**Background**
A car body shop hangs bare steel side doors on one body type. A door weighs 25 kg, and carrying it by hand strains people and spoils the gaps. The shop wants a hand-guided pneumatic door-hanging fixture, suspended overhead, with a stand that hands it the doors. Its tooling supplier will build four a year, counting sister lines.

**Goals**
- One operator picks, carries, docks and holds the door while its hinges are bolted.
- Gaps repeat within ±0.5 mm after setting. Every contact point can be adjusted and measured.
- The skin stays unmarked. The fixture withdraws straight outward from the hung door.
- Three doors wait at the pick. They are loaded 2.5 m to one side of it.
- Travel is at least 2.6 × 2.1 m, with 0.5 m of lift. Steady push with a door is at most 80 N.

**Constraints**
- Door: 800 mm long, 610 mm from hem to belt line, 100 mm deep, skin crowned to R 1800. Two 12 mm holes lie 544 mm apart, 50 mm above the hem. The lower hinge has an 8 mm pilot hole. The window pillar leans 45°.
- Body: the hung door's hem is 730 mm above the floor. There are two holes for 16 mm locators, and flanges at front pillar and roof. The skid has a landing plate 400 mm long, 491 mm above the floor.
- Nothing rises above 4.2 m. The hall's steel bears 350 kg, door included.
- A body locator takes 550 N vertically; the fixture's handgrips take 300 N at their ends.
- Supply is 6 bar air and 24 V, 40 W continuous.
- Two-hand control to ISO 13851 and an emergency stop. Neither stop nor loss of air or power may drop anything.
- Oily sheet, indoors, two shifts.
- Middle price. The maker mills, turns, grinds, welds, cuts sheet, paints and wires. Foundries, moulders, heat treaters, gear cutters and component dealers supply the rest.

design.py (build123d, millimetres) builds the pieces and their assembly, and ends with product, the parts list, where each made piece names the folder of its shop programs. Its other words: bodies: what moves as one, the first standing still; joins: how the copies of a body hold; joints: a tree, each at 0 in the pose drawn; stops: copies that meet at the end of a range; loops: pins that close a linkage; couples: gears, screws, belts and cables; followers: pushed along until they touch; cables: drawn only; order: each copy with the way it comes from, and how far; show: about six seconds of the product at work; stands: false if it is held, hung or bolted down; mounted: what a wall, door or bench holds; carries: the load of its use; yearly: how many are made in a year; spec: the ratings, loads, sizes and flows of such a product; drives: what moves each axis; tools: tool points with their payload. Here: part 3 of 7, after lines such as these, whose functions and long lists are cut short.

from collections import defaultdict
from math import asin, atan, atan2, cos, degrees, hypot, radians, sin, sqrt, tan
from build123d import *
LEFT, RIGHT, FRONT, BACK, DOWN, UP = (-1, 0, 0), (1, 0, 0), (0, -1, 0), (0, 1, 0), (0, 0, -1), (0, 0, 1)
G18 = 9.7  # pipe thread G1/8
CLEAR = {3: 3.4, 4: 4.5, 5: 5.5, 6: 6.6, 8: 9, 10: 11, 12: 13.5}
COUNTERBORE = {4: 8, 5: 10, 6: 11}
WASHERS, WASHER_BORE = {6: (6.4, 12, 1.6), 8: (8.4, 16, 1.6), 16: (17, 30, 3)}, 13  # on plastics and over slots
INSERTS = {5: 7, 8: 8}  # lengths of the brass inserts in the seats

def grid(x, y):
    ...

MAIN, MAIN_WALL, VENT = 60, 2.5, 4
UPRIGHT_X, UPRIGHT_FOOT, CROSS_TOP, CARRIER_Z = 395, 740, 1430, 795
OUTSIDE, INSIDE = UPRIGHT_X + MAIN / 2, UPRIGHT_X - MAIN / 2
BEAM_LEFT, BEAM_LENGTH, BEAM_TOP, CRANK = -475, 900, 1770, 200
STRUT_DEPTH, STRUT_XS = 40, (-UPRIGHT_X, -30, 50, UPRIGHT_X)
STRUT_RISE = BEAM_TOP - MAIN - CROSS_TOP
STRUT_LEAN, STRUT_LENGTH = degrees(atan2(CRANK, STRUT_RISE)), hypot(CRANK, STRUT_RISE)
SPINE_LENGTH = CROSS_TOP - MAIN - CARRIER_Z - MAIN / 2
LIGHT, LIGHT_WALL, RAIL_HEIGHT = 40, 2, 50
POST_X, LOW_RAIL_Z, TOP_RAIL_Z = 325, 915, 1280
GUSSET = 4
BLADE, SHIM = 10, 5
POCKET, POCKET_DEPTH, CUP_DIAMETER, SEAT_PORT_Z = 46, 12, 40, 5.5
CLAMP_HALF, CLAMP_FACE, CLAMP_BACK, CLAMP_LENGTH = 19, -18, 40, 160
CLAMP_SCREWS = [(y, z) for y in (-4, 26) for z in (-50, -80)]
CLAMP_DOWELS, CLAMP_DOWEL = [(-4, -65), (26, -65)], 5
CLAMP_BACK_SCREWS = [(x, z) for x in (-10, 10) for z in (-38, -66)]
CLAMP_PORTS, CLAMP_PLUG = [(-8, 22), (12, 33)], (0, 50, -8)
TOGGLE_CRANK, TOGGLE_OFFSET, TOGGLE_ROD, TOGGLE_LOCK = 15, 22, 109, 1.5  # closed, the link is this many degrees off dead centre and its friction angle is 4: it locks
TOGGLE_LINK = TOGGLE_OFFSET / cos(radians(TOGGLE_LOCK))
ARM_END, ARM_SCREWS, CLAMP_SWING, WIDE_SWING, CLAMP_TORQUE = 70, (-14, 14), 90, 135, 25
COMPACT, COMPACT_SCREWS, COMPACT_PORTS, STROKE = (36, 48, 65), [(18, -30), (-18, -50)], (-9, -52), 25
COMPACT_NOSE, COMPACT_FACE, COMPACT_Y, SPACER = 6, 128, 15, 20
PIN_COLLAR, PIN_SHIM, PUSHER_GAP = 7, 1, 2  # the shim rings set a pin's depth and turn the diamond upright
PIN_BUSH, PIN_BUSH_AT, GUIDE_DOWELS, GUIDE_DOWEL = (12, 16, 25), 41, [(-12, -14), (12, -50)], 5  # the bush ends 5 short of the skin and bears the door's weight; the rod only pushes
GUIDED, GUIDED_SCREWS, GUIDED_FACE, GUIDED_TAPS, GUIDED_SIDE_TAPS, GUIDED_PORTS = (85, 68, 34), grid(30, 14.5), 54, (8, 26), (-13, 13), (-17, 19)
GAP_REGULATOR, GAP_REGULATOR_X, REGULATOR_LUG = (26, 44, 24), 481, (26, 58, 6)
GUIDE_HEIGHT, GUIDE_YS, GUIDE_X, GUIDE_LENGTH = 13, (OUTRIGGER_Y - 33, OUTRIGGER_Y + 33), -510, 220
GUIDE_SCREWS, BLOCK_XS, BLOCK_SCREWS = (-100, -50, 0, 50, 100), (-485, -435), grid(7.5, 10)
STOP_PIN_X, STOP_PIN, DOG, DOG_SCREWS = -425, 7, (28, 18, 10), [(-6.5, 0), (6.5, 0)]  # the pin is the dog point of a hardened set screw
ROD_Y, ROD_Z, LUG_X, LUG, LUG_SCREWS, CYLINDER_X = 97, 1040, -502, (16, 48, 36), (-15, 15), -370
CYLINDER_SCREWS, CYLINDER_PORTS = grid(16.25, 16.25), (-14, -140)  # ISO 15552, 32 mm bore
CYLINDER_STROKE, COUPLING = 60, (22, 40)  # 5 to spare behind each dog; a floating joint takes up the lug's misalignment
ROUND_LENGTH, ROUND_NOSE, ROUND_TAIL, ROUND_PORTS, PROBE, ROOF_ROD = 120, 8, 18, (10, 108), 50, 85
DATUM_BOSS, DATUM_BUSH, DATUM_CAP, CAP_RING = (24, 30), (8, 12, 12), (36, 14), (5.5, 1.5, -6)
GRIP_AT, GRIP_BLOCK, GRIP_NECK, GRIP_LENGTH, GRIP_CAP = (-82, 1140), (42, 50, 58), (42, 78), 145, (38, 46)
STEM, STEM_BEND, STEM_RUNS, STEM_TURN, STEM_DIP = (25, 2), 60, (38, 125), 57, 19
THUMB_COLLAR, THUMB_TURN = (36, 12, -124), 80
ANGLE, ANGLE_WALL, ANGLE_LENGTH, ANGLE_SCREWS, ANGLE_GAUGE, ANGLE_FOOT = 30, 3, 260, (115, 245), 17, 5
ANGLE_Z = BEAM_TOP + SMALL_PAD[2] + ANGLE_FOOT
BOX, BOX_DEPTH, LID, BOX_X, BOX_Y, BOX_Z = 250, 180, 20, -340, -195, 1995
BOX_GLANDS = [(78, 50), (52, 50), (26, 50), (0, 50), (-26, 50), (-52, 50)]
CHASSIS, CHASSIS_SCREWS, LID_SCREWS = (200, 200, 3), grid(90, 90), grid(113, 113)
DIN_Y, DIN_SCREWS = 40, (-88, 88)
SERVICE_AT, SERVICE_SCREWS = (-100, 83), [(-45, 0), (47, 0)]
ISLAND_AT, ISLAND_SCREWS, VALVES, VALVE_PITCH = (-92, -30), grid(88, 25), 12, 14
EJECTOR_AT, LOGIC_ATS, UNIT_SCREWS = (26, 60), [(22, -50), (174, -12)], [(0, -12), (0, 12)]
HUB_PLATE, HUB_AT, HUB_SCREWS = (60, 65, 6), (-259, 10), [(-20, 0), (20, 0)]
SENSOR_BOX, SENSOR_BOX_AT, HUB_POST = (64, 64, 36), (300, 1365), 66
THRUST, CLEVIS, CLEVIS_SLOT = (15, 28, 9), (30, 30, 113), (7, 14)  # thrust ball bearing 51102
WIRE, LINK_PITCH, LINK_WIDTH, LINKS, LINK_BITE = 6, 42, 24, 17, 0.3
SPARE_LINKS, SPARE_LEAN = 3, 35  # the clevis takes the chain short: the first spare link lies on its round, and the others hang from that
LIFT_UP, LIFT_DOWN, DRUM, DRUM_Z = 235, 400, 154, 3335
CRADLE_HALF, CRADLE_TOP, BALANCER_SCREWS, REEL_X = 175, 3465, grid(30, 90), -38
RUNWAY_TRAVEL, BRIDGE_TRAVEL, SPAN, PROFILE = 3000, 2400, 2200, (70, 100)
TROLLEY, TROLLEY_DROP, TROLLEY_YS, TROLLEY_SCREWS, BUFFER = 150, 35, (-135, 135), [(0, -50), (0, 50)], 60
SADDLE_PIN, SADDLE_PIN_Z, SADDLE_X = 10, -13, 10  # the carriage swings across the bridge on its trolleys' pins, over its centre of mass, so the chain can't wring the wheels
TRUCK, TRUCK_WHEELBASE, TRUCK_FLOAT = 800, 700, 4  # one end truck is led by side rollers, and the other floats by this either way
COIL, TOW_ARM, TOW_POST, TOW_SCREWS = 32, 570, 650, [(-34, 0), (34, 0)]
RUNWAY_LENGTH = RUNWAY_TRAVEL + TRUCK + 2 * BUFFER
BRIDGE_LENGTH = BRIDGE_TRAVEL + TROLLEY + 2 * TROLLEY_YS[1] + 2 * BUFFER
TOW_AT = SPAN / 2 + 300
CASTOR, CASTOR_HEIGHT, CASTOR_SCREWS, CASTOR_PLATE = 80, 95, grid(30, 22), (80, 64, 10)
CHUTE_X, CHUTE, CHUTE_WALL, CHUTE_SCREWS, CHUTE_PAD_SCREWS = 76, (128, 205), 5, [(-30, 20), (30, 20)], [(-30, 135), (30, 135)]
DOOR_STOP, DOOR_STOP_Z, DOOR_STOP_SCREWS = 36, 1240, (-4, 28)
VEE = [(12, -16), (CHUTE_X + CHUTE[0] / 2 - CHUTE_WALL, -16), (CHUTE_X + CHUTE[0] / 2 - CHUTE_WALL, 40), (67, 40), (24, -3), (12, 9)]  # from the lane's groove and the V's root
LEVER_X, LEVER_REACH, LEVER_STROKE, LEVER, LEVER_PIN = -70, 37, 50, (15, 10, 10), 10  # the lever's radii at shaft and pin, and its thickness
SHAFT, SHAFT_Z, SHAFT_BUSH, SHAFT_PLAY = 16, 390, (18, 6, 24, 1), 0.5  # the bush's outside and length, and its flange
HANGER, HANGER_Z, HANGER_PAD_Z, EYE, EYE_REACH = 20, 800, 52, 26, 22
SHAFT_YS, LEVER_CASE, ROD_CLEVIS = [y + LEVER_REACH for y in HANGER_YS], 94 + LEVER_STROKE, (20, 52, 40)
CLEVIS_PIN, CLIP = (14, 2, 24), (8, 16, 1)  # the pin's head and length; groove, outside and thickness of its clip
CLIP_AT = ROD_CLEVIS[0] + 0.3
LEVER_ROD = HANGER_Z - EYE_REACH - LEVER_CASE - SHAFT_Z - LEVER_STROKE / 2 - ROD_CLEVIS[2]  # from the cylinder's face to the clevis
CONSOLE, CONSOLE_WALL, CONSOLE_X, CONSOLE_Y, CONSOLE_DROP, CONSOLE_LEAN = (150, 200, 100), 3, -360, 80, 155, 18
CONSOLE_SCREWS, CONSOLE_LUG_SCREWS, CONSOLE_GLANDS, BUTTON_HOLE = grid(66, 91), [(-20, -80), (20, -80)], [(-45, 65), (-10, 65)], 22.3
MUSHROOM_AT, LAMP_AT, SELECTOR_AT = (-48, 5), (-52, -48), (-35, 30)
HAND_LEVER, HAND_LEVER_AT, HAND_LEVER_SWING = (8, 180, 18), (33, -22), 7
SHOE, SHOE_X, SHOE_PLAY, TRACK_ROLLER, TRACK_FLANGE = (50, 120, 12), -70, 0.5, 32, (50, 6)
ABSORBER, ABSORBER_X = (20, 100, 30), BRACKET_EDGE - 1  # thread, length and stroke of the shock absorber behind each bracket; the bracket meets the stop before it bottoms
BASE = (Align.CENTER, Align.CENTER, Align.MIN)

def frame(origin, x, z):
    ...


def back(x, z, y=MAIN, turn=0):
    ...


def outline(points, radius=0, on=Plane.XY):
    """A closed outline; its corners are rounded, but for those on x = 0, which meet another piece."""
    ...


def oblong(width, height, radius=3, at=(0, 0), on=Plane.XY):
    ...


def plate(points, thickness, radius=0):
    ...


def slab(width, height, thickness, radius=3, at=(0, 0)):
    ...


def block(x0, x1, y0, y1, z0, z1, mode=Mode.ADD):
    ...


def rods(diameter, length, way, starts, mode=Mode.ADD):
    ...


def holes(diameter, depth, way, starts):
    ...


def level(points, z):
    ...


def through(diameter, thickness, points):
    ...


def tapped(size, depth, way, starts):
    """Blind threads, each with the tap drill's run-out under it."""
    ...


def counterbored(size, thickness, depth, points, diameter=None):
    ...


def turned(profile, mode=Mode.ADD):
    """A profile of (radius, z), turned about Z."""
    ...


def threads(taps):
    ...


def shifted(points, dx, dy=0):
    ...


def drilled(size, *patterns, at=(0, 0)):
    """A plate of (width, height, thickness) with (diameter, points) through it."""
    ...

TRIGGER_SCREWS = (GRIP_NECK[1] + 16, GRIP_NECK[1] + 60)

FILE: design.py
def make_door_stop():
    with BuildPart() as part:
        plate(VEE, DOOR_STOP)
        tapped(6, 18, LEFT, [(VEE[1][0], y, DOOR_STOP / 2) for y in DOOR_STOP_SCREWS])
        fillet(part.edges().filter_by(Axis.Z).sort_by_distance((VEE[4][0], VEE[4][1], DOOR_STOP / 2))[0], 6.5)
    return part.part


def make_chute_pad():
    return drilled((116, 86, 20), (6, [(x, 0) for x, _ in CHUTE_PAD_SCREWS]))


# ---------------------------------------------------------------- bought parts
def make_cap_screw(size, length):
    """ISO 4762"""
    head, key = {3: (5.5, 2.5), 4: (7, 3), 5: (8.5, 4), 6: (10, 5), 8: (13, 6), 10: (16, 8)}[size]
    with BuildPart() as part:
        turned([(0, -length), (size / 2 - 0.5, -length), (size / 2, 0.5 - length), (size / 2, 0), (head / 2, 0), (head / 2, 0.9 * size), (0.45 * head, size), (0, size)])
        with BuildSketch(Plane.XY.offset(size)):
            RegularPolygon(key / 2, 6, major_radius=False)
        extrude(amount=-0.55 * size, mode=Mode.SUBTRACT)
    return part.part


def hexagon(flats, z0, z1):
    with BuildSketch(Plane.XY.offset(z0)) as sketch:
        RegularPolygon(flats / 2, 6, major_radius=False)
    extrude(sketch.sketch, z1 - z0)


NUTS = {4: (7, 3.2), 6: (10, 5.2), 8: (13, 6.8), 10: (16, 8.4), 12: (18, 10.8), 16: (24, 14.8), 20: (30, 18)}


def make_nut(size, height=None):
    """ISO 4032, or with its height ISO 4035"""
    flats, height = NUTS[size][0], height or NUTS[size][1]
    with BuildPart() as part:
        hexagon(flats, 0, height)
        through(size, height, [(0, 0)])
    return part.part


def make_lock_nut(size):
    """ISO 7040"""
    flats, height = NUTS[size]
    with BuildPart() as part:
        hexagon(flats, 0, height)
        Cylinder(0.47 * flats, height + 0.3 * size, align=BASE)
        through(size, 2 * height, [(0, 0)])
    return part.part


def ring(bore, outside, length, z=0):
    with BuildPart() as part:
        turned([(bore / 2, z), (outside / 2, z), (outside / 2, z + length), (bore / 2, z + length)])
    return part.part


def make_washer(size):
    """ISO 7089"""
    return ring(*WASHERS[size])


def make_pin_shim():
    """DIN 988"""
    return ring(6.1, 12, PIN_SHIM)


def make_insert(size):
    return ring(size, size + 1, INSERTS[size], -INSERTS[size])


def make_spring_pin(size, length):
    """ISO 8752"""
    with BuildPart() as part:
        turned([(0.3 * size, -length / 2), (size / 2, -length / 2), (size / 2, length / 2), (0.3 * size, length / 2)])
        block(0, size / 2, -0.4, 0.4, -length / 2, length / 2, Mode.SUBTRACT)
    return part.part


def make_load_pin():
    """ISO 7379: the chain bears on its ground shoulder."""
    with BuildPart() as part:
        turned([(0, -CLEVIS[1] - 13), (4, -CLEVIS[1] - 13), (4, -CLEVIS[1]), (5, -CLEVIS[1]), (5, 0), (8, 0), (8, 7), (0, 7)])
        with BuildSketch(Plane.XY.offset(7)):
            RegularPolygon(2.5, 6, major_radius=False)
        extrude(amount=-4, mode=Mode.SUBTRACT)
    return part.part


def make_pin_bush():
    return ring(*PIN_BUSH)


def make_cap_ring():
    with BuildPart() as part:
        Torus((CAP_RING[0] + CAP_RING[1]) / 2, CAP_RING[1] / 2)
    return part.part


def make_set_screw(size, length):
    """ISO 4026"""
    with BuildPart() as part:
        turned([(0, -length), (size / 2 - 0.6, -length), (size / 2, 0.6 - length), (size / 2, 0), (0, 0)])
    return part.part


def make_stud(size, length):
    with BuildPart() as part:
        rods(size, length, DOWN, [(0, 0, 0)])
    return part.part


def make_stop_screw():
    """ISO 4028"""
    with BuildPart() as part:
        turned([(0, -25), (STOP_PIN / 2, -25), (STOP_PIN / 2, -20), (5, -19), (5, 0), (0, 0)])
        with BuildSketch():
            RegularPolygon(2.5, 6, major_radius=False)
        extrude(amount=-5, mode=Mode.SUBTRACT)
    return part.part


def make_dowel(size, length):
    """ISO 2338"""
    with BuildPart() as part:
        Cylinder(size / 2, length, align=BASE)
        chamfer(part.edges().filter_by(GeomType.CIRCLE), 0.6)
    return part.part


CLAMP_TAPS = [(6, 12, (-side, 0, 0), [(side * CLAMP_HALF, y, z) for y, z in CLAMP_SCREWS]) for side in (-1, 1)]
CLAMP_TAPS += [(5, 6, UP, level(CLAMP_PORTS, -CLAMP_LENGTH))]
CLAMP_TAPS += [(6, 9, FRONT, [(x, CLAMP_BACK, z) for x, z in CLAMP_BACK_SCREWS])]
ARM_TAPS = [(6, 12, DOWN, [(x, 0, ARM_END) for x in ARM_SCREWS])]


def toggle(angle):
    """Crank pin (y, z) and the height of the rod's pin, with the arm closed by that angle."""
    y, z = TOGGLE_CRANK * cos(radians(angle)), TOGGLE_CRANK * sin(radians(angle))
    return y, z, z - sqrt(TOGGLE_LINK**2 - (TOGGLE_OFFSET - y) ** 2)


def make_clamp_case():
    with BuildPart() as part:
        extrude(oblong(50, 70, 14, (7, -5), Plane.YZ), 15, both=True)
        extrude(oblong(2 * CLAMP_HALF, CLAMP_BACK - CLAMP_FACE, 2, (0, 11), Plane.XY.offset(-27)), -65)
        extrude(oblong(2 * CLAMP_HALF, CLAMP_BACK - CLAMP_FACE - 3, 5, (0, 11), Plane.XY.offset(-92)), -62)
        extrude(oblong(2 * CLAMP_HALF, CLAMP_BACK - CLAMP_FACE, 2, (0, 11), Plane.XY.offset(-CLAMP_LENGTH)), 6)
        block(-9, 9, 30, CLAMP_BACK - 1, -27, 10)  # sensing cartridge
        rods(12, 12, FRONT, [CLAMP_PLUG])
        block(-9, 9, -14, TOGGLE_OFFSET + 7.1, -44, 23, Mode.SUBTRACT)
        holes(12.06, 30, RIGHT, [(-15, 0, 0)])
        holes(10.06, 60, DOWN, [(0, TOGGLE_OFFSET, -44)])
        holes(25, 56.5, DOWN, [(0, TOGGLE_OFFSET, -94)])
        for port, length in zip(CLAMP_PORTS, (14, 66)):
            holes(3, length, UP, [(*port, -CLAMP_LENGTH)])
        holes(3, 6, (-1, -1, 0), [(*CLAMP_PORTS[1], -95)])
        threads(CLAMP_TAPS)
        for side in (-1, 1):
            holes(CLAMP_DOWEL, 8, (-side, 0, 0), [(side * CLAMP_HALF, y, z) for y, z in CLAMP_DOWELS])
    return part.part


def make_clamp_arm():
    """Shaft, crank and forked arm."""
    with BuildPart() as part:
        for side in (-1, 1):
            cheek = Plane.YZ.offset(side * 20.25)
            extrude(outline([(-14, 0), (14, 0), (10, ARM_END), (-10, ARM_END)], on=cheek), 4.75, both=True)
            rods(34, 9.5, (side, 0, 0), [(side * 15.5, 0, 0)])
            rods(12, 14, (side, 0, 0), [(side * 3.2, 0, 0)])
            extrude(oblong(TOGGLE_CRANK + 14, 14, 6.9, (TOGGLE_CRANK / 2, 0), Plane.YZ.offset(side * 6)), 2.8, both=True)
        rods(6, 10, RIGHT, [(-5, TOGGLE_CRANK, 0)])
        block(-16, 16, -10, 10, ARM_END - 14, ARM_END)
        threads(ARM_TAPS)
    return part.part


def make_clamp_link():
    with BuildPart() as part:
        extrude(oblong(TOGGLE_LINK + 11, 11, 5.4, (TOGGLE_LINK / 2, 0), Plane.YZ), 3, both=True)
        holes(6.06, 6, RIGHT, [(-3, 0, 0), (-3, TOGGLE_LINK, 0)])
    return part.part


def make_clamp_piston():
    """Piston, rod and fork with its guide rollers; the fork's pin is the origin."""
    with BuildPart() as part:
        rods(6, 10, RIGHT, [(-5, 0, 0)])
        rods(14, 5.6, RIGHT, [(-8.8, 0, 0), (3.2, 0, 0)])
        block(-8, 8, -5, 5, -14, -5)
        block(-3.2, 3.2, -6, 6, -8, -4, Mode.SUBTRACT)
        rods(10, TOGGLE_ROD - 12, DOWN, [(0, 0, -12)])
        rods(24.94, 12, DOWN, [(0, 0, -TOGGLE_ROD)])
    return part.part


def bored(bore, rod, start, length, face):
    """A cylinder's room along Z, and the way of its rod out to the face."""
    holes(bore, length, UP, [(0, 0, start)])
    holes(rod + 0.06, face - start, UP, [(0, 0, start)])


COMPACT_TAPS = [(5, 12, FRONT, [(0, COMPACT[1] / 2, z) for z in COMPACT_PORTS])]
COMPACT_ROD_TAPS = [(6, 12, DOWN, [(0, 0, COMPACT_NOSE)])]


def make_compact_case():
    width, height, length = COMPACT
    with BuildPart() as part:
        extrude(oblong(width, height, 3), -length)
        bored(25, 12, -52, STROKE + 18, 0)
        holes(CLEAR[5], width, RIGHT, [(-width / 2, y, z) for y, z in COMPACT_SCREWS])
        threads(COMPACT_TAPS)
        block(-3, 3, -height / 2 - 3, -height / 2, -56, -8)  # two end switches in their slot
    return part.part


def make_compact_piston():
    with BuildPart() as part:
        turned([(0, -52), (12.47, -52), (12.47, -34), (6, -34), (6, COMPACT_NOSE), (0, COMPACT_NOSE)])
        threads(COMPACT_ROD_TAPS)
    return part.part


GUIDED_CASE_TAPS = [(5, 7.5, DOWN, [(x, 0, GUIDED[2]) for x in GUIDED_PORTS])]
GUIDED_PLATE_TAPS = [(5, 10, LEFT, [(GUIDED_FACE, 0, z) for z in GUIDED_TAPS] + [(GUIDED_FACE, y, GUIDED[2] / 2) for y in GUIDED_SIDE_TAPS])]


def make_guided_case():
    length, width, height = GUIDED
    with BuildPart() as part:
        Box(length, width, height, align=BASE)
        chamfer(part.edges().filter_by(Axis.X), 2)
        holes(20, STROKE + 14, RIGHT, [(-19, 0, height / 2)])
        holes(10.06, length / 2, RIGHT, [(0, 0, height / 2)])
        holes(10.06, length, RIGHT, [(-length / 2, y, height / 2) for y in (-24.5, 24.5)])
        through(CLEAR[4], height, GUIDED_SCREWS)
        threads(GUIDED_CASE_TAPS)
    return part.part


def make_guided_piston():
    middle = GUIDED[2] / 2
    with BuildPart() as part:
        block(GUIDED_FACE - 10, GUIDED_FACE, -33, 33, 2, GUIDED[2] - 2)
        rods(10, 86, LEFT, [(GUIDED_FACE - 10, y, middle) for y in (-24.5, 24.5)])
        rods(10, 50, LEFT, [(GUIDED_FACE - 10, 0, middle)])
        rods(19.94, 14, RIGHT, [(-19, 0, middle)])
        threads(GUIDED_PLATE_TAPS)
    return part.part


ROUND_TAPS = [(5, 7, FRONT, [(0, 16, z) for z in ROUND_PORTS])]
ROUND_ROD_TAPS = [(6, 12, DOWN, [(0, 0, ROUND_LENGTH + ROUND_NOSE)])]


def make_round_case():
    with BuildPart() as part:
        turned([(0, -ROUND_TAIL), (8, -ROUND_TAIL), (8, 0), (16, 0), (16, 20), (14, 20), (14, 98), (16, 98), (16, ROUND_LENGTH - 2), (14, ROUND_LENGTH), (0, ROUND_LENGTH)])
        bored(20, 10, 40, STROKE + 20, ROUND_LENGTH)
        holes(3, ROUND_PORTS[1] - ROUND_PORTS[0], UP, [(0, 8, ROUND_PORTS[0])])
        threads(ROUND_TAPS)
    return part.part


def make_round_piston():
    with BuildPart() as part:
        turned([(0, 40), (9.97, 40), (9.97, 60), (5, 60), (5, ROUND_LENGTH + ROUND_NOSE), (0, ROUND_LENGTH + ROUND_NOSE)])
        threads(ROUND_ROD_TAPS)
    return part.part


SETTING_TAPS = [(6, 16, DOWN, level(CYLINDER_SCREWS, 0)), (G18, 8, FRONT, [(0, 23.5, z) for z in CYLINDER_PORTS])]
LUG_FACE = CYLINDER_X + BLADE / 2 - LUG_X - LUG[0] / 2
SETTING_ROD, ROD_THREAD = LUG_FACE - COUPLING[1] - 6, 22


def make_setting_case():
    length = 94 + CYLINDER_STROKE
    with BuildPart() as part:
        extrude(oblong(44, 44, 8), -length)
        for z in (0, 26 - length):
            extrude(oblong(47, 47, 4, on=Plane.XY.offset(z)), -26)
        rods(30, 16, UP, [(0, 0, 0)])
        bored(32, 12, -114, CYLINDER_STROKE + 24, 16)
        holes(4, CYLINDER_PORTS[0] - CYLINDER_PORTS[1], UP, [(0, 14, CYLINDER_PORTS[1])])
        threads(SETTING_TAPS)
    return part.part


def make_setting_piston():
    end = SETTING_ROD + ROD_THREAD
    with BuildPart() as part:
        turned([(0, -59), (15.97, -59), (15.97, -35), (6, -35), (6, SETTING_ROD), (5, SETTING_ROD), (5, end), (0, end)])
    return part.part


def make_floating_joint():
    """It screws on to the rod at z = 0. Its stud floats 0.5 and tilts 5 degrees, and is drawn in one with it"""
    diameter, length = COUPLING
    with BuildPart() as part:
        turned([(0, 0), (8, 0), (8, 12), (diameter / 2, 12), (diameter / 2, length - 6), (9, length - 6), (9, length), (5, length), (5, length + 28), (0, length + 28)])
        holes(10, 18, UP, [(0, 0, 0)])
    return part.part

def make_guide_rail():
    with BuildPart() as part:
        Box(GUIDE_LENGTH, 12, 8, align=BASE)
        for side in (-1, 1):
            with Locations((0, side * 6, 5)):
                Box(GUIDE_LENGTH, 2, 2, mode=Mode.SUBTRACT)
        through(CLEAR[3], 8, [(x, 0) for x in GUIDE_SCREWS])
        holes(6, 4.5, DOWN, [(x, 0, 8) for x in GUIDE_SCREWS])
    return part.part


BLOCK_TAPS = [(3, 3.5, DOWN, level(BLOCK_SCREWS, GUIDE_HEIGHT))]


def make_guide_block():
    with BuildPart() as part:
        block(-17.5, 17.5, -13.5, 13.5, 3, GUIDE_HEIGHT)
        block(-18, 18, -6.03, 6.03, 0, 8.03, Mode.SUBTRACT)
        for y in (-6.1, 5.03):
            block(-17.5, 17.5, y, y + 1.07, 4.03, 5.97)
        threads(BLOCK_TAPS)
    return part.part


ELBOW_MOUTH = (16, 0, 9)


def make_elbow(thread=5, length=4):
    """Push-in elbow with a throttle screw; its thread points to -Z."""
    with BuildPart() as part:
        turned([(0, -length), (thread / 2, -length), (thread / 2, 0), (thread / 2 + 2, 0), (thread / 2 + 2, 15), (2, 15), (2, 18), (0, 18)])
        rods(8, ELBOW_MOUTH[0], RIGHT, [(0, 0, ELBOW_MOUTH[2])])
        holes(2.8, ELBOW_MOUTH[2] + length + 2, UP, [(0, 0, -length)])
        holes(3, ELBOW_MOUTH[0], RIGHT, [(0, 0, ELBOW_MOUTH[2])])
    return part.part


def make_cup():
    lip = POCKET_DEPTH + 2
    with BuildPart() as part:
        turned([(4, 0), (12, 0), (17, 4), (12, 7), (CUP_DIAMETER / 2, lip - 1), (CUP_DIAMETER / 2, lip), (18, lip), (9, 7), (9, 3), (4, 3)])
    return part.part


def make_cup_stem():
    with BuildPart() as part:
        turned([(1.5, -7.5), (4, -7.5), (4, 3), (6.5, 3), (6.5, 7), (1.5, 7)])
    return part.part


def make_seating_switch():
    """Its sensing face is z = 0."""
    with BuildPart() as part:
        turned([(0, -42), (3, -42), (3, -32), (4, -32), (4, 0), (0, 0)])
    return part.part


def make_switch_nut():
    with BuildPart() as part:
        hexagon(13, 0, 4)
        through(8, 4, [(0, 0)])
    return part.part


def housing(width, height, depth, screws=HUB_SCREWS):
    """A device's case, with sunk holes for two M4 screws."""
    slab(width, height, depth, 4)
    counterbored(4, depth, depth - 8, screws)


HUB_SOCKETS, LONG_HUB_XS = [(x, y) for y in (-18, -2, 14) for x in (-8, 8)], (-39, -13, 13, 39)


def make_sensor_hub():
    with BuildPart() as part:
        housing(56, 58, 20)
    return part.part


def make_hub_plugs():
    with BuildPart() as part:
        block(-13, 13, -23, 19, 20, 20.5)
        rods(11, 8, UP, level(HUB_SOCKETS, 20))
    return part.part


BOX_SOCKETS = [(y, z) for y in (-18, 0, 18) for z in (11, 25)]


def make_sensor_box():
    with BuildPart() as part:
        housing(*SENSOR_BOX)
        rods(10, 6, RIGHT, [(SENSOR_BOX[0] / 2, y, z) for y, z in BOX_SOCKETS])
    return part.part


def make_gap_regulator():
    with BuildPart() as part:
        housing(*GAP_REGULATOR, UNIT_SCREWS)
    return part.part


def make_thumb_collar():
    """A slit collar for the tube, whose end is z = 0."""
    diameter, width, z = THUMB_COLLAR
    with BuildPart() as part:
        add(ring(STEM[0], diameter, width, z))
        block(-diameter, 0, -0.75, 0.75, z, z + width, Mode.SUBTRACT)
    return part.part


def make_thumb_lever():
    diameter, width, z = THUMB_COLLAR
    with BuildPart() as part:
        extrude(outline(shifted([(0, 0), (12, 0), (16, 14), (20, 46), (12, 48), (5, 16), (0, width)], diameter / 2, z), on=Plane.XZ), 8, both=True)
    return part.part


def make_long_hub():
    with BuildPart() as part:
        housing(108, 50, 22)
        rods(14, 12, UP, [(x, -12, 22) for x in LONG_HUB_XS])
    return part.part


def make_junction_box():
    with BuildPart() as part:
        housing(64, 64, 40)
        holes(5, 1, DOWN, level(grid(26, 26), 40))
    return part.part


def make_hand_valve():
    with BuildPart() as part:
        housing(76, 36, 32)
        rods(26, 22, LEFT, [(-38, 0, 16)])
    return part.part


DISTRIBUTOR_PORTS = [(x, y) for x in (-30, -10, 10, 30) for y in (-10, 10)]


def make_air_distributor():
    with BuildPart() as part:
        slab(80, 36, 20)
        counterbored(6, 20, 8, HUB_SCREWS)
        rods(9, 5, UP, level(DISTRIBUTOR_PORTS, 20))
    return part.part


def make_horn():
    with BuildPart() as part:
        rods(56, 26, UP, [(0, 0, 0)])
        with Locations((0, 0, 26)):
            Sphere(28, arc_size1=0, align=BASE)
        rods(6, 8, DOWN, [(0, 0, 0)])
    return part.part


def make_palm_button():
    with BuildPart() as part:
        housing(58, 56, 40)
        rods(12, 8, UP, [(0, 0, 40)])
        rods(28, 8, UP, [(0, 0, 48)])
    return part.part


def make_stop_button():
    with BuildPart() as part:
        housing(58, 130, 50)
        rods(22, 6, UP, [(0, -18, 50), (0, -46, 50)])
        rods(20, 14, UP, [(0, 38, 50)])
        rods(40, 12, UP, [(0, 38, 64)])
    return part.part


def make_grip_sleeve():
    with BuildPart() as part:
        turned([(12.7, 0), (18, 0), (18, GRIP_LENGTH), (12.7, GRIP_LENGTH)])
        holes(CLEAR[4], 8, BACK, [(0, -19, z - GRIP_NECK[1]) for z in TRIGGER_SCREWS])
    return part.part


def make_trigger():
    with BuildPart() as part:
        block(-12, 12, -28, -15, GRIP_NECK[1] + 6, GRIP_NECK[1] + 70)
        holes(36, GRIP_LENGTH, UP, [(0, 0, GRIP_NECK[1])])
        holes(CLEAR[4], 14, BACK, [(0, -28, z) for z in TRIGGER_SCREWS])
        holes(COUNTERBORE[4], 4, BACK, [(0, -28, z) for z in TRIGGER_SCREWS])
    return part.part


def make_hand_grip():
    """It is pushed on until the tube's end, z = 0, meets its floor."""
    with BuildPart() as part:
        turned([(STEM[0] / 2 - 0.3, -112), (18, -112), (18, -106), (16, -104), (17.5, -50), (16.5, 0), (11, 7), (0, 8), (0, 0), (STEM[0] / 2 - 0.3, 0)])
    return part.part


BOX_POST_HOLES = [(side * (BOX / 2 + ANGLE_WALL - ANGLE_GAUGE), ANGLE_Z + z - BOX_Z) for side in (-1, 1) for z in ANGLE_SCREWS]
PLUG_AT, PLUG_SCREWS = (-BOX / 2, 50, 95), [(-26, 0), (26, 0)]
BOX_TAPS = [(6, 10, UP, level(BOX_POST_HOLES, 0)), (5, 10.5, DOWN, level(CHASSIS_SCREWS, 12)), (5, 12, DOWN, level(LID_SCREWS, BOX_DEPTH)),
            (16, 6, BACK, [(x, -BOX / 2, z) for x, z in BOX_GLANDS]), (4, 6, RIGHT, [(PLUG_AT[0], PLUG_AT[1], PLUG_AT[2] + x) for x, _ in PLUG_SCREWS])]


def make_box():
    """Sheet steel, with weld nuts, a gland plate and a socket plate; it opens toward +Z."""
    half, wall = BOX / 2, 1.2
    with BuildPart() as part:
        Box(BOX, BOX, BOX_DEPTH, align=BASE)
        block(wall - half, half - wall, wall - half, half - wall, wall, BOX_DEPTH, Mode.SUBTRACT)
        rods(12, 10, UP, level(BOX_POST_HOLES, 0))
        rods(12, 12, UP, level(CHASSIS_SCREWS, 0))
        with Locations(*level(LID_SCREWS, BOX_DEPTH - 7)):
            Box(23, 23, 14)
        block(-70, 95, -half, 6 - half, 34, 66)
        block(-half, 6 - half, 25, 75, 62, 128)
        holes(22, 6, RIGHT, [PLUG_AT])
        holes(8, 0.6, UP, level(grid(106, 108), 0))  # knock-outs for wall fixing
        threads(BOX_TAPS)
    return part.part


def make_lid():
    half = BOX / 2
    with BuildPart() as part:
        Box(BOX, BOX, LID, align=BASE)
        block(1.2 - half, half - 1.2, 1.2 - half, half - 1.2, 0, LID - 1.2, Mode.SUBTRACT)
        rods(14, LID, UP, level(LID_SCREWS, 0))
        through(CLEAR[5], LID, LID_SCREWS)
    return part.part


def make_gland():
    with BuildPart() as part:
        turned([(0, -8), (8, -8), (8, 0), (7.6, 0), (7.6, 5.5), (10.6, 5.5), (10.6, 19), (7.6, 25), (0, 25)])
        hexagon(19, 0, 3.5)
        holes(8, 33, UP, [(0, 0, -8)])
    return part.part


PLUG_MOUTH = (0, -50, 48)


def make_power_plug():
    with BuildPart() as part:
        slab(64, 56, 5)
        slab(40, 56, 62, 5)
        rods(20, 24, FRONT, [(0, PLUG_MOUTH[1] + 24, PLUG_MOUTH[2])])
        through(CLEAR[4], 5, PLUG_SCREWS)
    return part.part


def make_din_rail():  # EN 60715, 35 x 7.5
    half = [(13.5, 0), (13.5, 6.5), (17.5, 6.5), (17.5, 7.5), (12.5, 7.5), (12.5, 1)]
    with BuildPart() as part:
        extrude(outline(half + [(-y, z) for y, z in half[::-1]], on=Plane.YZ), 96, both=True)
        through(CLEAR[4], 1, [(x, 0) for x in DIN_SCREWS])
    return part.part


DIN_DEVICES = {"Controller": (72, 90, 62), "Safety relay": (22.5, 98, 110), "Two-hand relay": (22.5, 98, 110), "Fuse terminal": (12, 62, 60), "Terminals": (36, 52, 44)}


def din_device(name):
    width, height, depth = DIN_DEVICES[name]
    with BuildPart() as part:
        block(-width / 2, width / 2, -height / 2, height / 2, 4, depth - 16)
        block(-width / 2, width / 2, 14 - height / 2, height / 2 - 14, depth - 16, depth)
        block(-width, width, -17.5, 17.5, 6.5, 7.5, Mode.SUBTRACT)
        block(-width, width, -16.9, 16.9, 0, 7.5, Mode.SUBTRACT)
    return part.part


def make_controller():
    return din_device("Controller")


def make_safety_relay():
    return din_device("Safety relay")


def make_two_hand_relay():
    return din_device("Two-hand relay")


def make_fuse_terminal():
    return din_device("Fuse terminal")


def make_terminals():
    return din_device("Terminals")


SERVICE_TAPS = [(4, 10, UP, level(SERVICE_SCREWS, 0))]
SHUT_OFF_X, REGULATOR_X, SOFT_START_X, SERVICE_Z = -68, 17, 76, 28


def make_service_unit():
    """Inlet block, shut-off valve, branch, filter-regulator, soft-start valve and pressure switch."""
    with BuildPart() as part:
        block(-100, 100, -12, 12, 12, 44)
        for x, width in ((SHUT_OFF_X, 48), (-27, 24), (REGULATOR_X, 46), (SOFT_START_X, 44)):
            extrude(oblong(width, 42, 5, (x, 0), Plane.XY.offset(6)), 46)
        rods(10, 14, UP, level(SERVICE_SCREWS, 0))
        extrude(oblong(48, 42, 3, (-124, -32), Plane.XY.offset(12)), 36)
        block(-124, -98, -14, 8, 16, 40)
        rods(14, 44, FRONT, [(-27, -20, SERVICE_Z)])
        threads(SERVICE_TAPS)
    return part.part


def make_shut_off_knob():
    with BuildPart() as part:
        rods(46, 14, BACK, [(SHUT_OFF_X, 21, SERVICE_Z)])
        block(SHUT_OFF_X - 22, SHUT_OFF_X + 22, 35, 60, SERVICE_Z - 7, SERVICE_Z + 7)
        holes(8, 14, UP, [(SHUT_OFF_X, 49, SERVICE_Z - 7)])
    return part.part


def make_regulator_knob():
    with BuildPart() as part:
        rods(44, 14, FRONT, [(REGULATOR_X, -21, SERVICE_Z)])
        rods(30, 50, FRONT, [(REGULATOR_X, -21, SERVICE_Z)])
    return part.part


def make_silencer():
    with BuildPart() as part:
        turned([(0, 0), (6, 0), (6, 14), (10, 14), (10, 76), (8, 80), (0, 80)])
    return part.part


def make_gauge():
    with BuildPart() as part:
        turned([(0, 0), (19, 0), (19, 16), (16.5, 16), (16.5, 14), (0, 14)])
        with Locations(Location((0, 0, 14), (0, 0, -40))):
            Box(1.5, 14, 1, align=(Align.CENTER, Align.MIN, Align.MIN))
    return part.part


def make_solenoid():
    with BuildPart() as part:
        block(SOFT_START_X - 8, SOFT_START_X + 52, 21, 68, 12, 42)
    return part.part


UNIT_TAPS = [(4, 10, UP, level(UNIT_SCREWS, 0))]


def make_ejector():
    with BuildPart() as part:
        slab(30, 62, 26)
        rods(10, 10, FRONT, [(x, -31, 13) for x in (-7, 7)])
        threads(UNIT_TAPS)
    return part.part


def make_logic_valve():
    with BuildPart() as part:
        slab(16, 44, 16, 2)
        block(-15, 15, 8, 22, 0, 16)
        rods(8, 8, BACK, [(x, 22, 9) for x in (-9, 9)])
        rods(8, 8, FRONT, [(0, -22, 9)])
        threads(UNIT_TAPS)
    return part.part


def make_memory_valve():
    """Its two pilots are on top, its outlet below, and its supply on the left."""
    with BuildPart() as part:
        add(make_logic_valve())
        rods(8, 8, LEFT, [(-8, -6, 9)])
    return part.part


BULKHEAD_MOUTH = (0, -16, 14)


def make_bulkhead():
    """It stands on the panel's face, z = 0."""
    with BuildPart() as part:
        hexagon(15, 0, 5)
        rods(12, 16, DOWN, [(0, 0, 0)])
        rods(11, 20, UP, [(0, 0, 0)])
        rods(9, -BULKHEAD_MOUTH[1], FRONT, [(0, 0, BULKHEAD_MOUTH[2])])
    return part.part


def make_bulkhead_nut():
    with BuildPart() as part:
        hexagon(15, 0, 4)
        through(12, 4, [(0, 0)])
    return part.part


ISLAND_TAPS = [(4, 10, UP, level(ISLAND_SCREWS, 0))]
VALVE_XS, VALVE_ROWS = [(k - (VALVES - 1) / 2) * VALVE_PITCH for k in range(VALVES)], (10, 24)


def make_valve_island():
    with BuildPart() as part:
        slab(196, 90, 34)
        for x in VALVE_XS:
            block(x + 0.5 - VALVE_PITCH / 2, x - 0.5 + VALVE_PITCH / 2, -42, 42, 34, 66)
        rods(10, 8, FRONT, [(x, -45, z) for x in VALVE_XS for z in VALVE_ROWS])
        block(84, 98, -35, 35, 34, 72)
        threads(ISLAND_TAPS)
    return part.part


def make_thrust_shaft_ring():
    with BuildPart() as part:
        turned([(THRUST[0] / 2, 0), (THRUST[1] / 2 - 0.2, 0), (THRUST[1] / 2 - 0.2, 2.5), (THRUST[0] / 2, 2.5)])
    return part.part


def make_thrust_housing_ring():
    """With its balls and their cage."""
    with BuildPart() as part:
        turned([(8, 6.5), (THRUST[1] / 2, 6.5), (THRUST[1] / 2, THRUST[2]), (8, THRUST[2])])
        turned([(8.5, 2.5), (13, 2.5), (13, 6.5), (8.5, 6.5)])
    return part.part


def make_swivel_bush():
    with BuildPart() as part:
        turned([(7.52, 0), (9.5, 0), (9.5, 15), (7.52, 15)])
    return part.part


def chain_link():
    with BuildPart() as part:
        with BuildSketch(Plane.XZ, mode=Mode.PRIVATE) as slot:
            SlotOverall(LINK_PITCH + WIRE - 2 * LINK_BITE, LINK_WIDTH - WIRE, rotation=90)
        path = slot.sketch.wire()
        with BuildSketch(Plane(path @ 0, z_dir=path % 0)):
            Circle(WIRE / 2)
        sweep(path=path)
    return part.part


LINK_FOOT = -5 - LINK_BITE
CHAIN_TOP = LINK_FOOT + LINKS * LINK_PITCH + 50


def make_chain():
    """The load pin is its origin. The rope's socket is swaged to its top"""
    lean, link = radians(SPARE_LEAN), chain_link()
    upper = Pos(-WIRE / 2, 0, (CLEVIS[0] + WIRE - WIRE * cos(lean)) / 2 / sin(lean)) * Rot(0, SPARE_LEAN, 0)
    lower = upper * Pos(0, 0, -LINK_PITCH - WIRE) * Rot(0, -SPARE_LEAN, 0)
    with BuildPart() as part:
        with Locations(*[Pos(0, 0, LINK_FOOT + (k + 0.5) * LINK_PITCH) * Rot(0, 0, 90 * k) for k in range(LINKS)]):
            add(link)
        with Locations(upper * Pos(0, 0, -(LINK_PITCH + WIRE) / 2) * Rot(0, 0, 90)):
            add(link)
        with Locations(*[lower * Pos(0, 0, WIRE / 2 - (k + 0.5) * LINK_PITCH) * Rot(0, 0, 90 * k) for k in range(SPARE_LINKS - 1)]):
            add(link)
        rods(16, 51, DOWN, [(0, 0, CHAIN_TOP)])
    return part.part


RING_EYE = (-22, 58, 10)


def make_hoist_ring():
    with BuildPart() as part:
        turned([(0, -13), (5, -13), (5, 0), (23, 0), (23, 16), (20, 19), (0, 19)])
        hexagon(22, 19, 28)
        with Locations(Location((RING_EYE[0] * 0.6, RING_EYE[1] * 0.6, RING_EYE[2]))):
            Torus(22, 4)
    return part.part


def make_reel():
    with BuildPart() as part:
        rods(130, 50, UP, [(0, 0, 0)])
        fillet(part.edges().filter_by(GeomType.CIRCLE).sort_by(Axis.Z)[-1], 8)
        through(CLEAR[8], 50, HUB_SCREWS)
        holes(15, 38, DOWN, level(HUB_SCREWS, 50))
    return part.part


BALANCER_TOP = CRADLE_TOP - DRUM_Z
BALANCER_TAPS = [(10, 18, DOWN, level(BALANCER_SCREWS, BALANCER_TOP))]


def make_balancer():
    with BuildPart() as part:
        rods(230, 320, BACK, [(0, -160, 0)])
        block(-45, 45, -110, 110, 80, BALANCER_TOP)
        holes(180, 140, BACK, [(0, -70, 0)])
        holes(30.06, 280, BACK, [(0, -140, 0)])
        block(-DRUM / 2 - 3.5, -DRUM / 2 + 3.5, -60, 60, -120, 0, Mode.SUBTRACT)  # rope guide
        threads(BALANCER_TAPS)
    return part.part


def make_drum():
    with BuildPart() as part:
        rods(30, 279.8, BACK, [(0, -139.9, 0)])
        rods(DRUM - 5, 130, BACK, [(0, -65, 0)])
        rods(172, 5, BACK, [(0, -65, 0), (0, 60, 0)])
    return part.part


def crane_rail(length, taps=()):
    width, height = PROFILE
    with BuildPart() as part:
        with BuildSketch(Plane.YZ):
            with Locations((0, height / 2)):
                RectangleRounded(width, height, 6)
            with Locations((0, 44)):
                Rectangle(58, 72, mode=Mode.SUBTRACT)
            Rectangle(18, 20, mode=Mode.SUBTRACT)
            with Locations((-21, 90), (21, 90)):
                Rectangle(20, 12, mode=Mode.SUBTRACT)
        extrude(amount=length / 2, both=True)
        holes(CLEAR[8], width, BACK, [(end * (length / 2 - 20), -width / 2, 44) for end in (-1, 1)])
        threads(taps)
    return part.part


BRIDGE_TAPS = [(8, 16, DOWN, [(end * SPAN / 2 + y, 0, PROFILE[1]) for end in (-1, 1) for _, y in TROLLEY_SCREWS] + level(shifted(TOW_SCREWS, TOW_AT), PROFILE[1]))]


def make_runway_rail():
    return crane_rail(RUNWAY_LENGTH)


def make_bridge_rail():
    return crane_rail(BRIDGE_LENGTH, BRIDGE_TAPS)


def make_trolley():
    """The rail's underside is z = 0."""
    with BuildPart() as part:
        block(-TROLLEY / 2, TROLLEY / 2, -8.9, 8.9, 0, 60)
        block(-20, 20, -8.9, 8.9, SADDLE_PIN_Z, 0)
        rods(17.8, 40, RIGHT, [(-20, 0, SADDLE_PIN_Z)])
        rods(SADDLE_PIN, 68, RIGHT, [(-34, 0, SADDLE_PIN_Z)])
        rods(14, 40, BACK, [(x, -20, 44) for x in (-36.5, 36.5)])
        rods(71.9, 18, BACK, [(x, y, 44) for x in (-36.5, 36.5) for y in (-28.9, 10.9)])
    return part.part


def make_trolley_saddle():
    with BuildPart() as part:
        block(-35, 35, -62, 62, -TROLLEY_DROP, 10 - TROLLEY_DROP)
        block(-32, 32, -10, 10, 10 - TROLLEY_DROP, SADDLE_PIN_Z)
        rods(20, 64, RIGHT, [(-32, 0, SADDLE_PIN_Z)])
        block(-20.2, 20.2, -10, 10, 10 - TROLLEY_DROP, 0, Mode.SUBTRACT)
        holes(SADDLE_PIN + 0.1, 64, RIGHT, [(-32, 0, SADDLE_PIN_Z)])
        holes(CLEAR[8], 10, UP, level(TROLLEY_SCREWS, -TROLLEY_DROP))
    return part.part


def truck(play):
    """The rail's underside is z = 0; its wheels and side rollers are drawn in one with it"""
    ends = (-TRUCK_WHEELBASE / 2, TRUCK_WHEELBASE / 2)
    with BuildPart() as part:
        block(-TRUCK / 2, TRUCK / 2, -5, 5, -TROLLEY_DROP, 60)
        block(-60, 60, -62, 62, -TROLLEY_DROP, 10 - TROLLEY_DROP)
        rods(14, 40, BACK, [(x, -20, 44) for x in ends])
        rods(71.9, 18 - 2 * play, BACK, [(x, y, 44) for x in ends for y in (play - 28.9, play + 10.9)])
        if not play:
            rods(17.8, 8, UP, [(x + side * 38, 0, 0) for x, side in zip(ends, (-1, 1))])
        holes(CLEAR[8], 10, UP, level(TROLLEY_SCREWS, -TROLLEY_DROP))
    return part.part


def make_end_truck():
    return truck(0)


def make_floating_truck():
    return truck(TRUCK_FLOAT)


def make_end_stop():
    """The rail's end is x = 0."""
    with BuildPart() as part:
        block(0, 40, -29, 29, 8.5, 79.5)
        rods(36, BUFFER - 40, RIGHT, [(40, 0, 40)])
        holes(CLEAR[8], 58, BACK, [(20, -29, 44)])
    return part.part


def make_castor_fork():
    """Its plate's top is z = 0."""
    axle = CASTOR / 2 - CASTOR_HEIGHT
    with BuildPart() as part:
        extrude(oblong(*CASTOR_PLATE[:2], 6), -3)
        rods(44, 12, DOWN, [(0, 0, 0)])
        for y in (-15.2, 18.2):
            extrude(outline([(-22, -10), (22, -10), (12, axle - 12), (-12, axle - 12)], on=Plane.XZ.offset(-y)), 3)
        rods(10, 40, BACK, [(0, -20, axle)])
        holes(CLEAR[6], 3, DOWN, level(CASTOR_SCREWS, 0))
    return part.part


def make_castor_wheel():
    with BuildPart() as part:
        turned([(5.05, -15), (CASTOR / 2 - 4, -15), (CASTOR / 2, -10), (CASTOR / 2, 10), (CASTOR / 2 - 4, 15), (5.05, 15)])
    return part.part


def make_track_roller():
    """Its stud rises from z = 0; the roller is drawn in one with it"""
    radius, flange, foot = TRACK_ROLLER / 2, TRACK_FLANGE[0] / 2, -LIGHT - 2 * SHOE_PLAY
    with BuildPart() as part:
        turned([(0, foot - TRACK_FLANGE[1]), (flange, foot - TRACK_FLANGE[1]), (flange, foot), (radius, foot), (radius, -2), (11, -2), (11, 0), (6, 0), (6, 30), (0, 30)])
    return part.part


def make_absorber_case():
    """Its face is z = 0."""
    size, length, stroke = ABSORBER
    with BuildPart() as part:
        rods(size, length, DOWN, [(0, 0, 0)])
        chamfer(part.edges().filter_by(GeomType.CIRCLE), 1)
        bored(14, 6, -18 - stroke, stroke + 10, 0)
    return part.part


def make_absorber_rod():
    with BuildPart() as part:
        turned([(0, -18), (6.97, -18), (6.97, -8), (3, -8), (3, ABSORBER[2]), (0, ABSORBER[2])])
    return part.part


LEVER_TAPS = [(G18, 8, FRONT, [(0, 23.5, z) for z in (-14, 14 - LEVER_CASE)])]


def make_lever_case():
    """ISO 15552, with its swivel eye; its face is z = 0."""
    eye = -LEVER_CASE - EYE_REACH
    with BuildPart() as part:
        extrude(oblong(44, 44, 8), -LEVER_CASE)
        for z in (0, 26 - LEVER_CASE):
            extrude(oblong(47, 47, 4, on=Plane.XY.offset(z)), -26)
        rods(30, 16, UP, [(0, 0, 0)])
        block(-EYE / 2, EYE / 2, -10, 10, eye, -LEVER_CASE)
        rods(20, EYE, RIGHT, [(-EYE / 2, 0, eye)])
        holes(LEVER_PIN + 0.06, EYE, RIGHT, [(-EYE / 2, 0, eye)])
        bored(32, 12, -59 - LEVER_STROKE, LEVER_STROKE + 24, 16)
        holes(4, LEVER_CASE - 28, UP, [(0, 14, 14 - LEVER_CASE)])
        threads(LEVER_TAPS)
    return part.part


LEVER_THREAD = (LEVER_ROD - 8, LEVER_ROD - 8 + ROD_THREAD)


def make_lever_piston():
    """It is drawn back."""
    start, (root, end) = -59 - LEVER_STROKE, LEVER_THREAD
    with BuildPart() as part:
        turned([(0, start), (15.97, start), (15.97, start + 24), (6, start + 24), (6, root), (5, root), (5, end), (0, end)])
    return part.part


def make_rod_clevis():
    """ISO 8140"""
    width, length, pin = ROD_CLEVIS
    with BuildPart() as part:
        rods(18, 14, UP, [(0, 0, 0)])
        block(-width / 2, width / 2, -width / 2, width / 2, 14, length)
        block(-5.2, 5.2, -width / 2, width / 2, 16, length, Mode.SUBTRACT)
        through(10, 16, [(0, 0)])
        holes(LEVER_PIN, width, RIGHT, [(-width / 2, 0, pin)])
    return part.part


def make_clevis_pin():
    """Its head bears on z = 0."""
    (head, height, length), radius, groove, flank = CLEVIS_PIN, LEVER_PIN / 2 - 0.02, CLIP[0] / 2, CLIP_AT + CLIP[2] + 0.05
    with BuildPart() as part:
        turned([(0, -height), (head / 2, -height), (head / 2, 0), (radius, 0), (radius, CLIP_AT), (groove, CLIP_AT), (groove, flank), (radius, flank), (radius, length - 0.6),
                (radius - 0.6, length), (0, length)])
    return part.part


def make_clevis_clip():
    """DIN 6799"""
    groove, outside, thickness = CLIP
    with BuildPart() as part:
        add(ring(*CLIP))
        block(0, outside / 2, 0.5 - groove / 2, groove / 2 - 0.5, 0, thickness, Mode.SUBTRACT)
    return part.part


def make_shaft_bush():
    """Its flange lies on z = 0; it is 0.05 tight in its bore."""
    (seat_bore, length, flange, lip), bore = SHAFT_BUSH, SHAFT / 2 + 0.04
    outside = seat_bore + 0.05
    with BuildPart() as part:
        turned([(bore, lip - length), (outside / 2, lip - length), (outside / 2, 0), (flange / 2, 0), (flange / 2, lip), (bore, lip)])
    return part.part


def make_solenoid_valve():
    with BuildPart() as part:
        housing(54, 30, 22)
        block(-27, -3, -45, -15, 0, 22)  # coils and plug
        rods(10, 8, FRONT, [(x, -15, 11) for x in (6, 19)])
    return part.part


def make_lever_valve():
    x, y = HAND_LEVER_AT
    with BuildPart() as part:
        housing(54, 38, 26)
        for z in (0, HAND_LEVER[2] + 4.2):
            block(20, x + 8, y - 16, -12, z, z + 3.8)
        rods(4, 26, UP, [(x, y, 0)])
        block(20, x - HAND_LEVER[0] / 2 - 12 * tan(radians(HAND_LEVER_SWING)), y - 16, y - 9, 0, 26)  # the heel's stop
        rods(8, x - 27 - HAND_LEVER[0] / 2, RIGHT, [(27, 8, 13)])  # plunger
    return part.part


def make_hand_lever():
    """Its pivot is the Z axis."""
    thickness, length, width = HAND_LEVER
    with BuildPart() as part:
        plate([(-thickness / 2, -12), (thickness / 2, -12), (thickness / 2, 60), (thickness, 120), (thickness / 2, length), (-thickness / 2, length)], width)
        through(4.06, width, [(0, 0)])
    return part.part


def make_stand_regulator():
    with BuildPart() as part:
        housing(90, 40, 40)
        rods(30, 22, FRONT, [(0, -20, 22)])
        rods(26, 12, UP, [(0, 0, 40)])
    return part.part


def make_stand_knob():
    with BuildPart() as part:
        rods(28, 12, BACK, [(26, 20, 22)])
        block(12, 40, 32, 44, 18, 26)
    return part.part


def make_stand_box():
    with BuildPart() as part:
        housing(110, 110, 60)
        holes(6, 1, DOWN, level(grid(46, 46), 60))
    return part.part


CONSOLE_TAPS = [(4, 11, DOWN, level(CONSOLE_SCREWS, CONSOLE[2] - CONSOLE_WALL)), (16, 6, UP, level(CONSOLE_GLANDS, 0))]


def make_console_box():
    """It opens toward +Z, and is drilled for its lug, its glands and the selector."""
    (width, height, _), wall, depth = CONSOLE, CONSOLE_WALL, CONSOLE[2] - CONSOLE_WALL
    with BuildPart() as part:
        slab(width, height, depth, 5)
        extrude(oblong(width - 2 * wall, height - 2 * wall, 2, on=Plane.XY.offset(wall)), depth, mode=Mode.SUBTRACT)
        rods(14, depth, UP, level(CONSOLE_SCREWS, 0))
        rods(24, 6, UP, level(CONSOLE_GLANDS, 0))
        rods(12, 6, UP, level(CONSOLE_LUG_SCREWS, 0))
        through(CLEAR[4], 6, CONSOLE_LUG_SCREWS)
        holes(BUTTON_HOLE, wall, BACK, [(SELECTOR_AT[0], -height / 2, SELECTOR_AT[1])])
        threads(CONSOLE_TAPS)
    return part.part


BUTTON_TAIL = 36


def panel_unit(head):
    """IEC 60947-5-1, for a hole of 22.3: its head, a profile, stands on z = 0."""
    with BuildPart() as part:
        turned([(0, -BUTTON_TAIL), (9.5, -BUTTON_TAIL), (9.5, -14), (11, -14), (11, 0), (15, 0), *head])
    return part.part


def make_mushroom_button():
    return panel_unit([(15, 12), (12, 12), (12, 18), (20, 20), (20, 40), (16, 45), (0, 46)])


def make_signal_lamp():
    return panel_unit([(15, 8), (13, 8), (13, 26), (10, 30), (0, 30)])


def make_push_button():
    return panel_unit([(15, 10), (11, 10), (11, 13), (0, 13)])


def make_selector():
    return panel_unit([(15, 8), (17, 10), (17, 24), (12, 30), (0, 30)])


def make_button_nut():
    return ring(22, 29, 6)


# ---------------------------------------------------------------- where each copy stands, what it moves with, and when it goes in
places, bodies = defaultdict(list), defaultdict(list, runway=[])
joins, joints, loops, stops, drives, followers = [], [], [], [], [], []
welding, hubs, risers, fitting, order = [], [], [], [], []
FLIP = Rot(180, 0, 0)


def point(at, local=(0, 0, 0)):
    return [round(v, 3) for v in (at * Pos(*local)).position]


def heading(at, local=UP):
    return [round(v, 6) for v in (at * Pos(*local)).position - at.position]


def copy(piece, at, body="fixture"):
    places[piece].append(at)
    bodies[body].append(f"{piece}-{len(places[piece])}")
    return bodies[body][-1]


def step(steps, copies, way, travel=40):
    steps.append({"put": copies, "from": list(way), "travel": travel})


def put(steps, piece, at, way=UP, body="fixture", travel=40):
    """One copy, which comes from a way that is given in its own axes."""
    name = copy(piece, at, body)
    step(steps, [name], heading(at, way), travel)
    return name


def put_group(steps, name, own, way, travel=60):
    steps.append({"group": name, "steps": own})
    step(steps, ["@" + name], way, travel)


def screws(steps, size, length, at, points, z=0, body="fixture", reach=5):
    step(steps, [copy(f"Screw M{size}x{length}", at * Pos(x, y, z), body) for x, y in points], heading(at), length + reach)


def screws_on_washers(steps, length, at, points, z, body="fixture"):
    step(steps, [copy("Washer M6", at * Pos(x, y, z), body) for x, y in points], heading(at), 15)
    screws(steps, 6, length, at, points, z + WASHERS[6][2], body)


def dowels(steps, size, length, at, points, into, body="fixture"):
    pins = [copy(f"Dowel {size}x{length}", at * Pos(x, y, 0), body) for x, y in points]
    step(steps, pins, heading(at), length + 5)
    joins.extend([pin, into, "press"] for pin in pins)
    return pins


def weld(piece, at, to, way=UP, steps=welding, body="fixture", travel=40):
    """A MAG fillet weld to each piece named."""
    name = put(steps, piece, at, way, body, travel)
    joins.extend([name, other, "weld"] for other in to)
    return name


def joint(name, kind, on, moves, at, axis, limits=None, **more):
    joints.append({"name": name, "type": kind, "on": on, "moves": moves, "at": point(at), "axis": heading(at, axis), **({"range": list(limits)} if limits else {}), **more})


mouths = defaultdict(list)  # where the tubes and leads of each unit begin


def elbows(steps, unit, ats, body, piece="Throttle elbow"):
    for at in ats:
        put(steps, piece, at, body=body, travel=10)
        mouths[unit].append([body, point(at, ELBOW_MOUTH), heading(at, RIGHT)])


# The welded frame
ACROSS = Rot(0, 90, 0)
carrier = weld("Carrier", Pos(0, MAIN / 2, CARRIER_Z) * ACROSS, [])
left_upright, right_upright = [weld("Upright", Pos(side * UPRIGHT_X, MAIN / 2, (UPRIGHT_FOOT + CROSS_TOP - MAIN) / 2), [carrier], (side, 0, 0)) for side in (-1, 1)]
spine = weld("Spine", Pos(0, MAIN / 2, CROSS_TOP - MAIN - SPINE_LENGTH / 2), [carrier])
cross = weld("Cross member", Pos(0, MAIN / 2, CROSS_TOP - MAIN / 2) * ACROSS, [left_upright, right_upright, spine], LEFT)
STRUTS = [Pos(x, (MAIN - CRANK) / 2, CROSS_TOP + STRUT_RISE / 2) * Rot(STRUT_LEAN, 0, 0) for x in STRUT_XS]
struts = [weld("Strut", at, [cross], travel=80) for at in STRUTS]
BEAM_Y, BEAM_Z = MAIN / 2 - CRANK, BEAM_TOP - MAIN / 2
beam = weld("Beam", Pos(BEAM_LEFT + BEAM_LENGTH / 2, BEAM_Y, BEAM_Z) * ACROSS, struts, LEFT)
weld("Strut gusset", STRUTS[0] * back(-MAIN / 2, STRUT_LENGTH / 2 + 10 * tan(radians(STRUT_LEAN)), -10 - GUSSET), [struts[0], beam], (1, -1, 0))
for x, way in ((BEAM_LEFT, LEFT), (BEAM_LEFT + BEAM_LENGTH, RIGHT)):
    weld("Main cap", frame((x, BEAM_Y, BEAM_Z), UP, way), [beam])
for side, upright in ((-1, left_upright), (1, right_upright)):
    weld("Main cap", frame((side * OUTSIDE, MAIN / 2, CROSS_TOP - MAIN / 2), UP, (side, 0, 0)), [cross])
    weld("Main cap", Pos(side * UPRIGHT_X, MAIN / 2, UPRIGHT_FOOT) * FLIP, [upright])

low_rail, top_rail = [weld("Seat rail", frame((0, -LIGHT / 2, z), FRONT, RIGHT), [spine], RIGHT) for z in (LOW_RAIL_Z, TOP_RAIL_Z)]
seat_spine = weld("Seat spine", Pos(0, -LIGHT / 2, (LOW_RAIL_Z + TOP_RAIL_Z) / 2) * Rot(0, 0, 90), [low_rail, top_rail], LEFT, travel=60)
left_post, right_post = posts = [weld("Seat post", Pos(side * POST_X, -LIGHT / 2, (LOW_RAIL_Z + TOP_RAIL_Z) / 2), [low_rail, top_rail], FRONT, travel=60) for side in (-1, 1)]
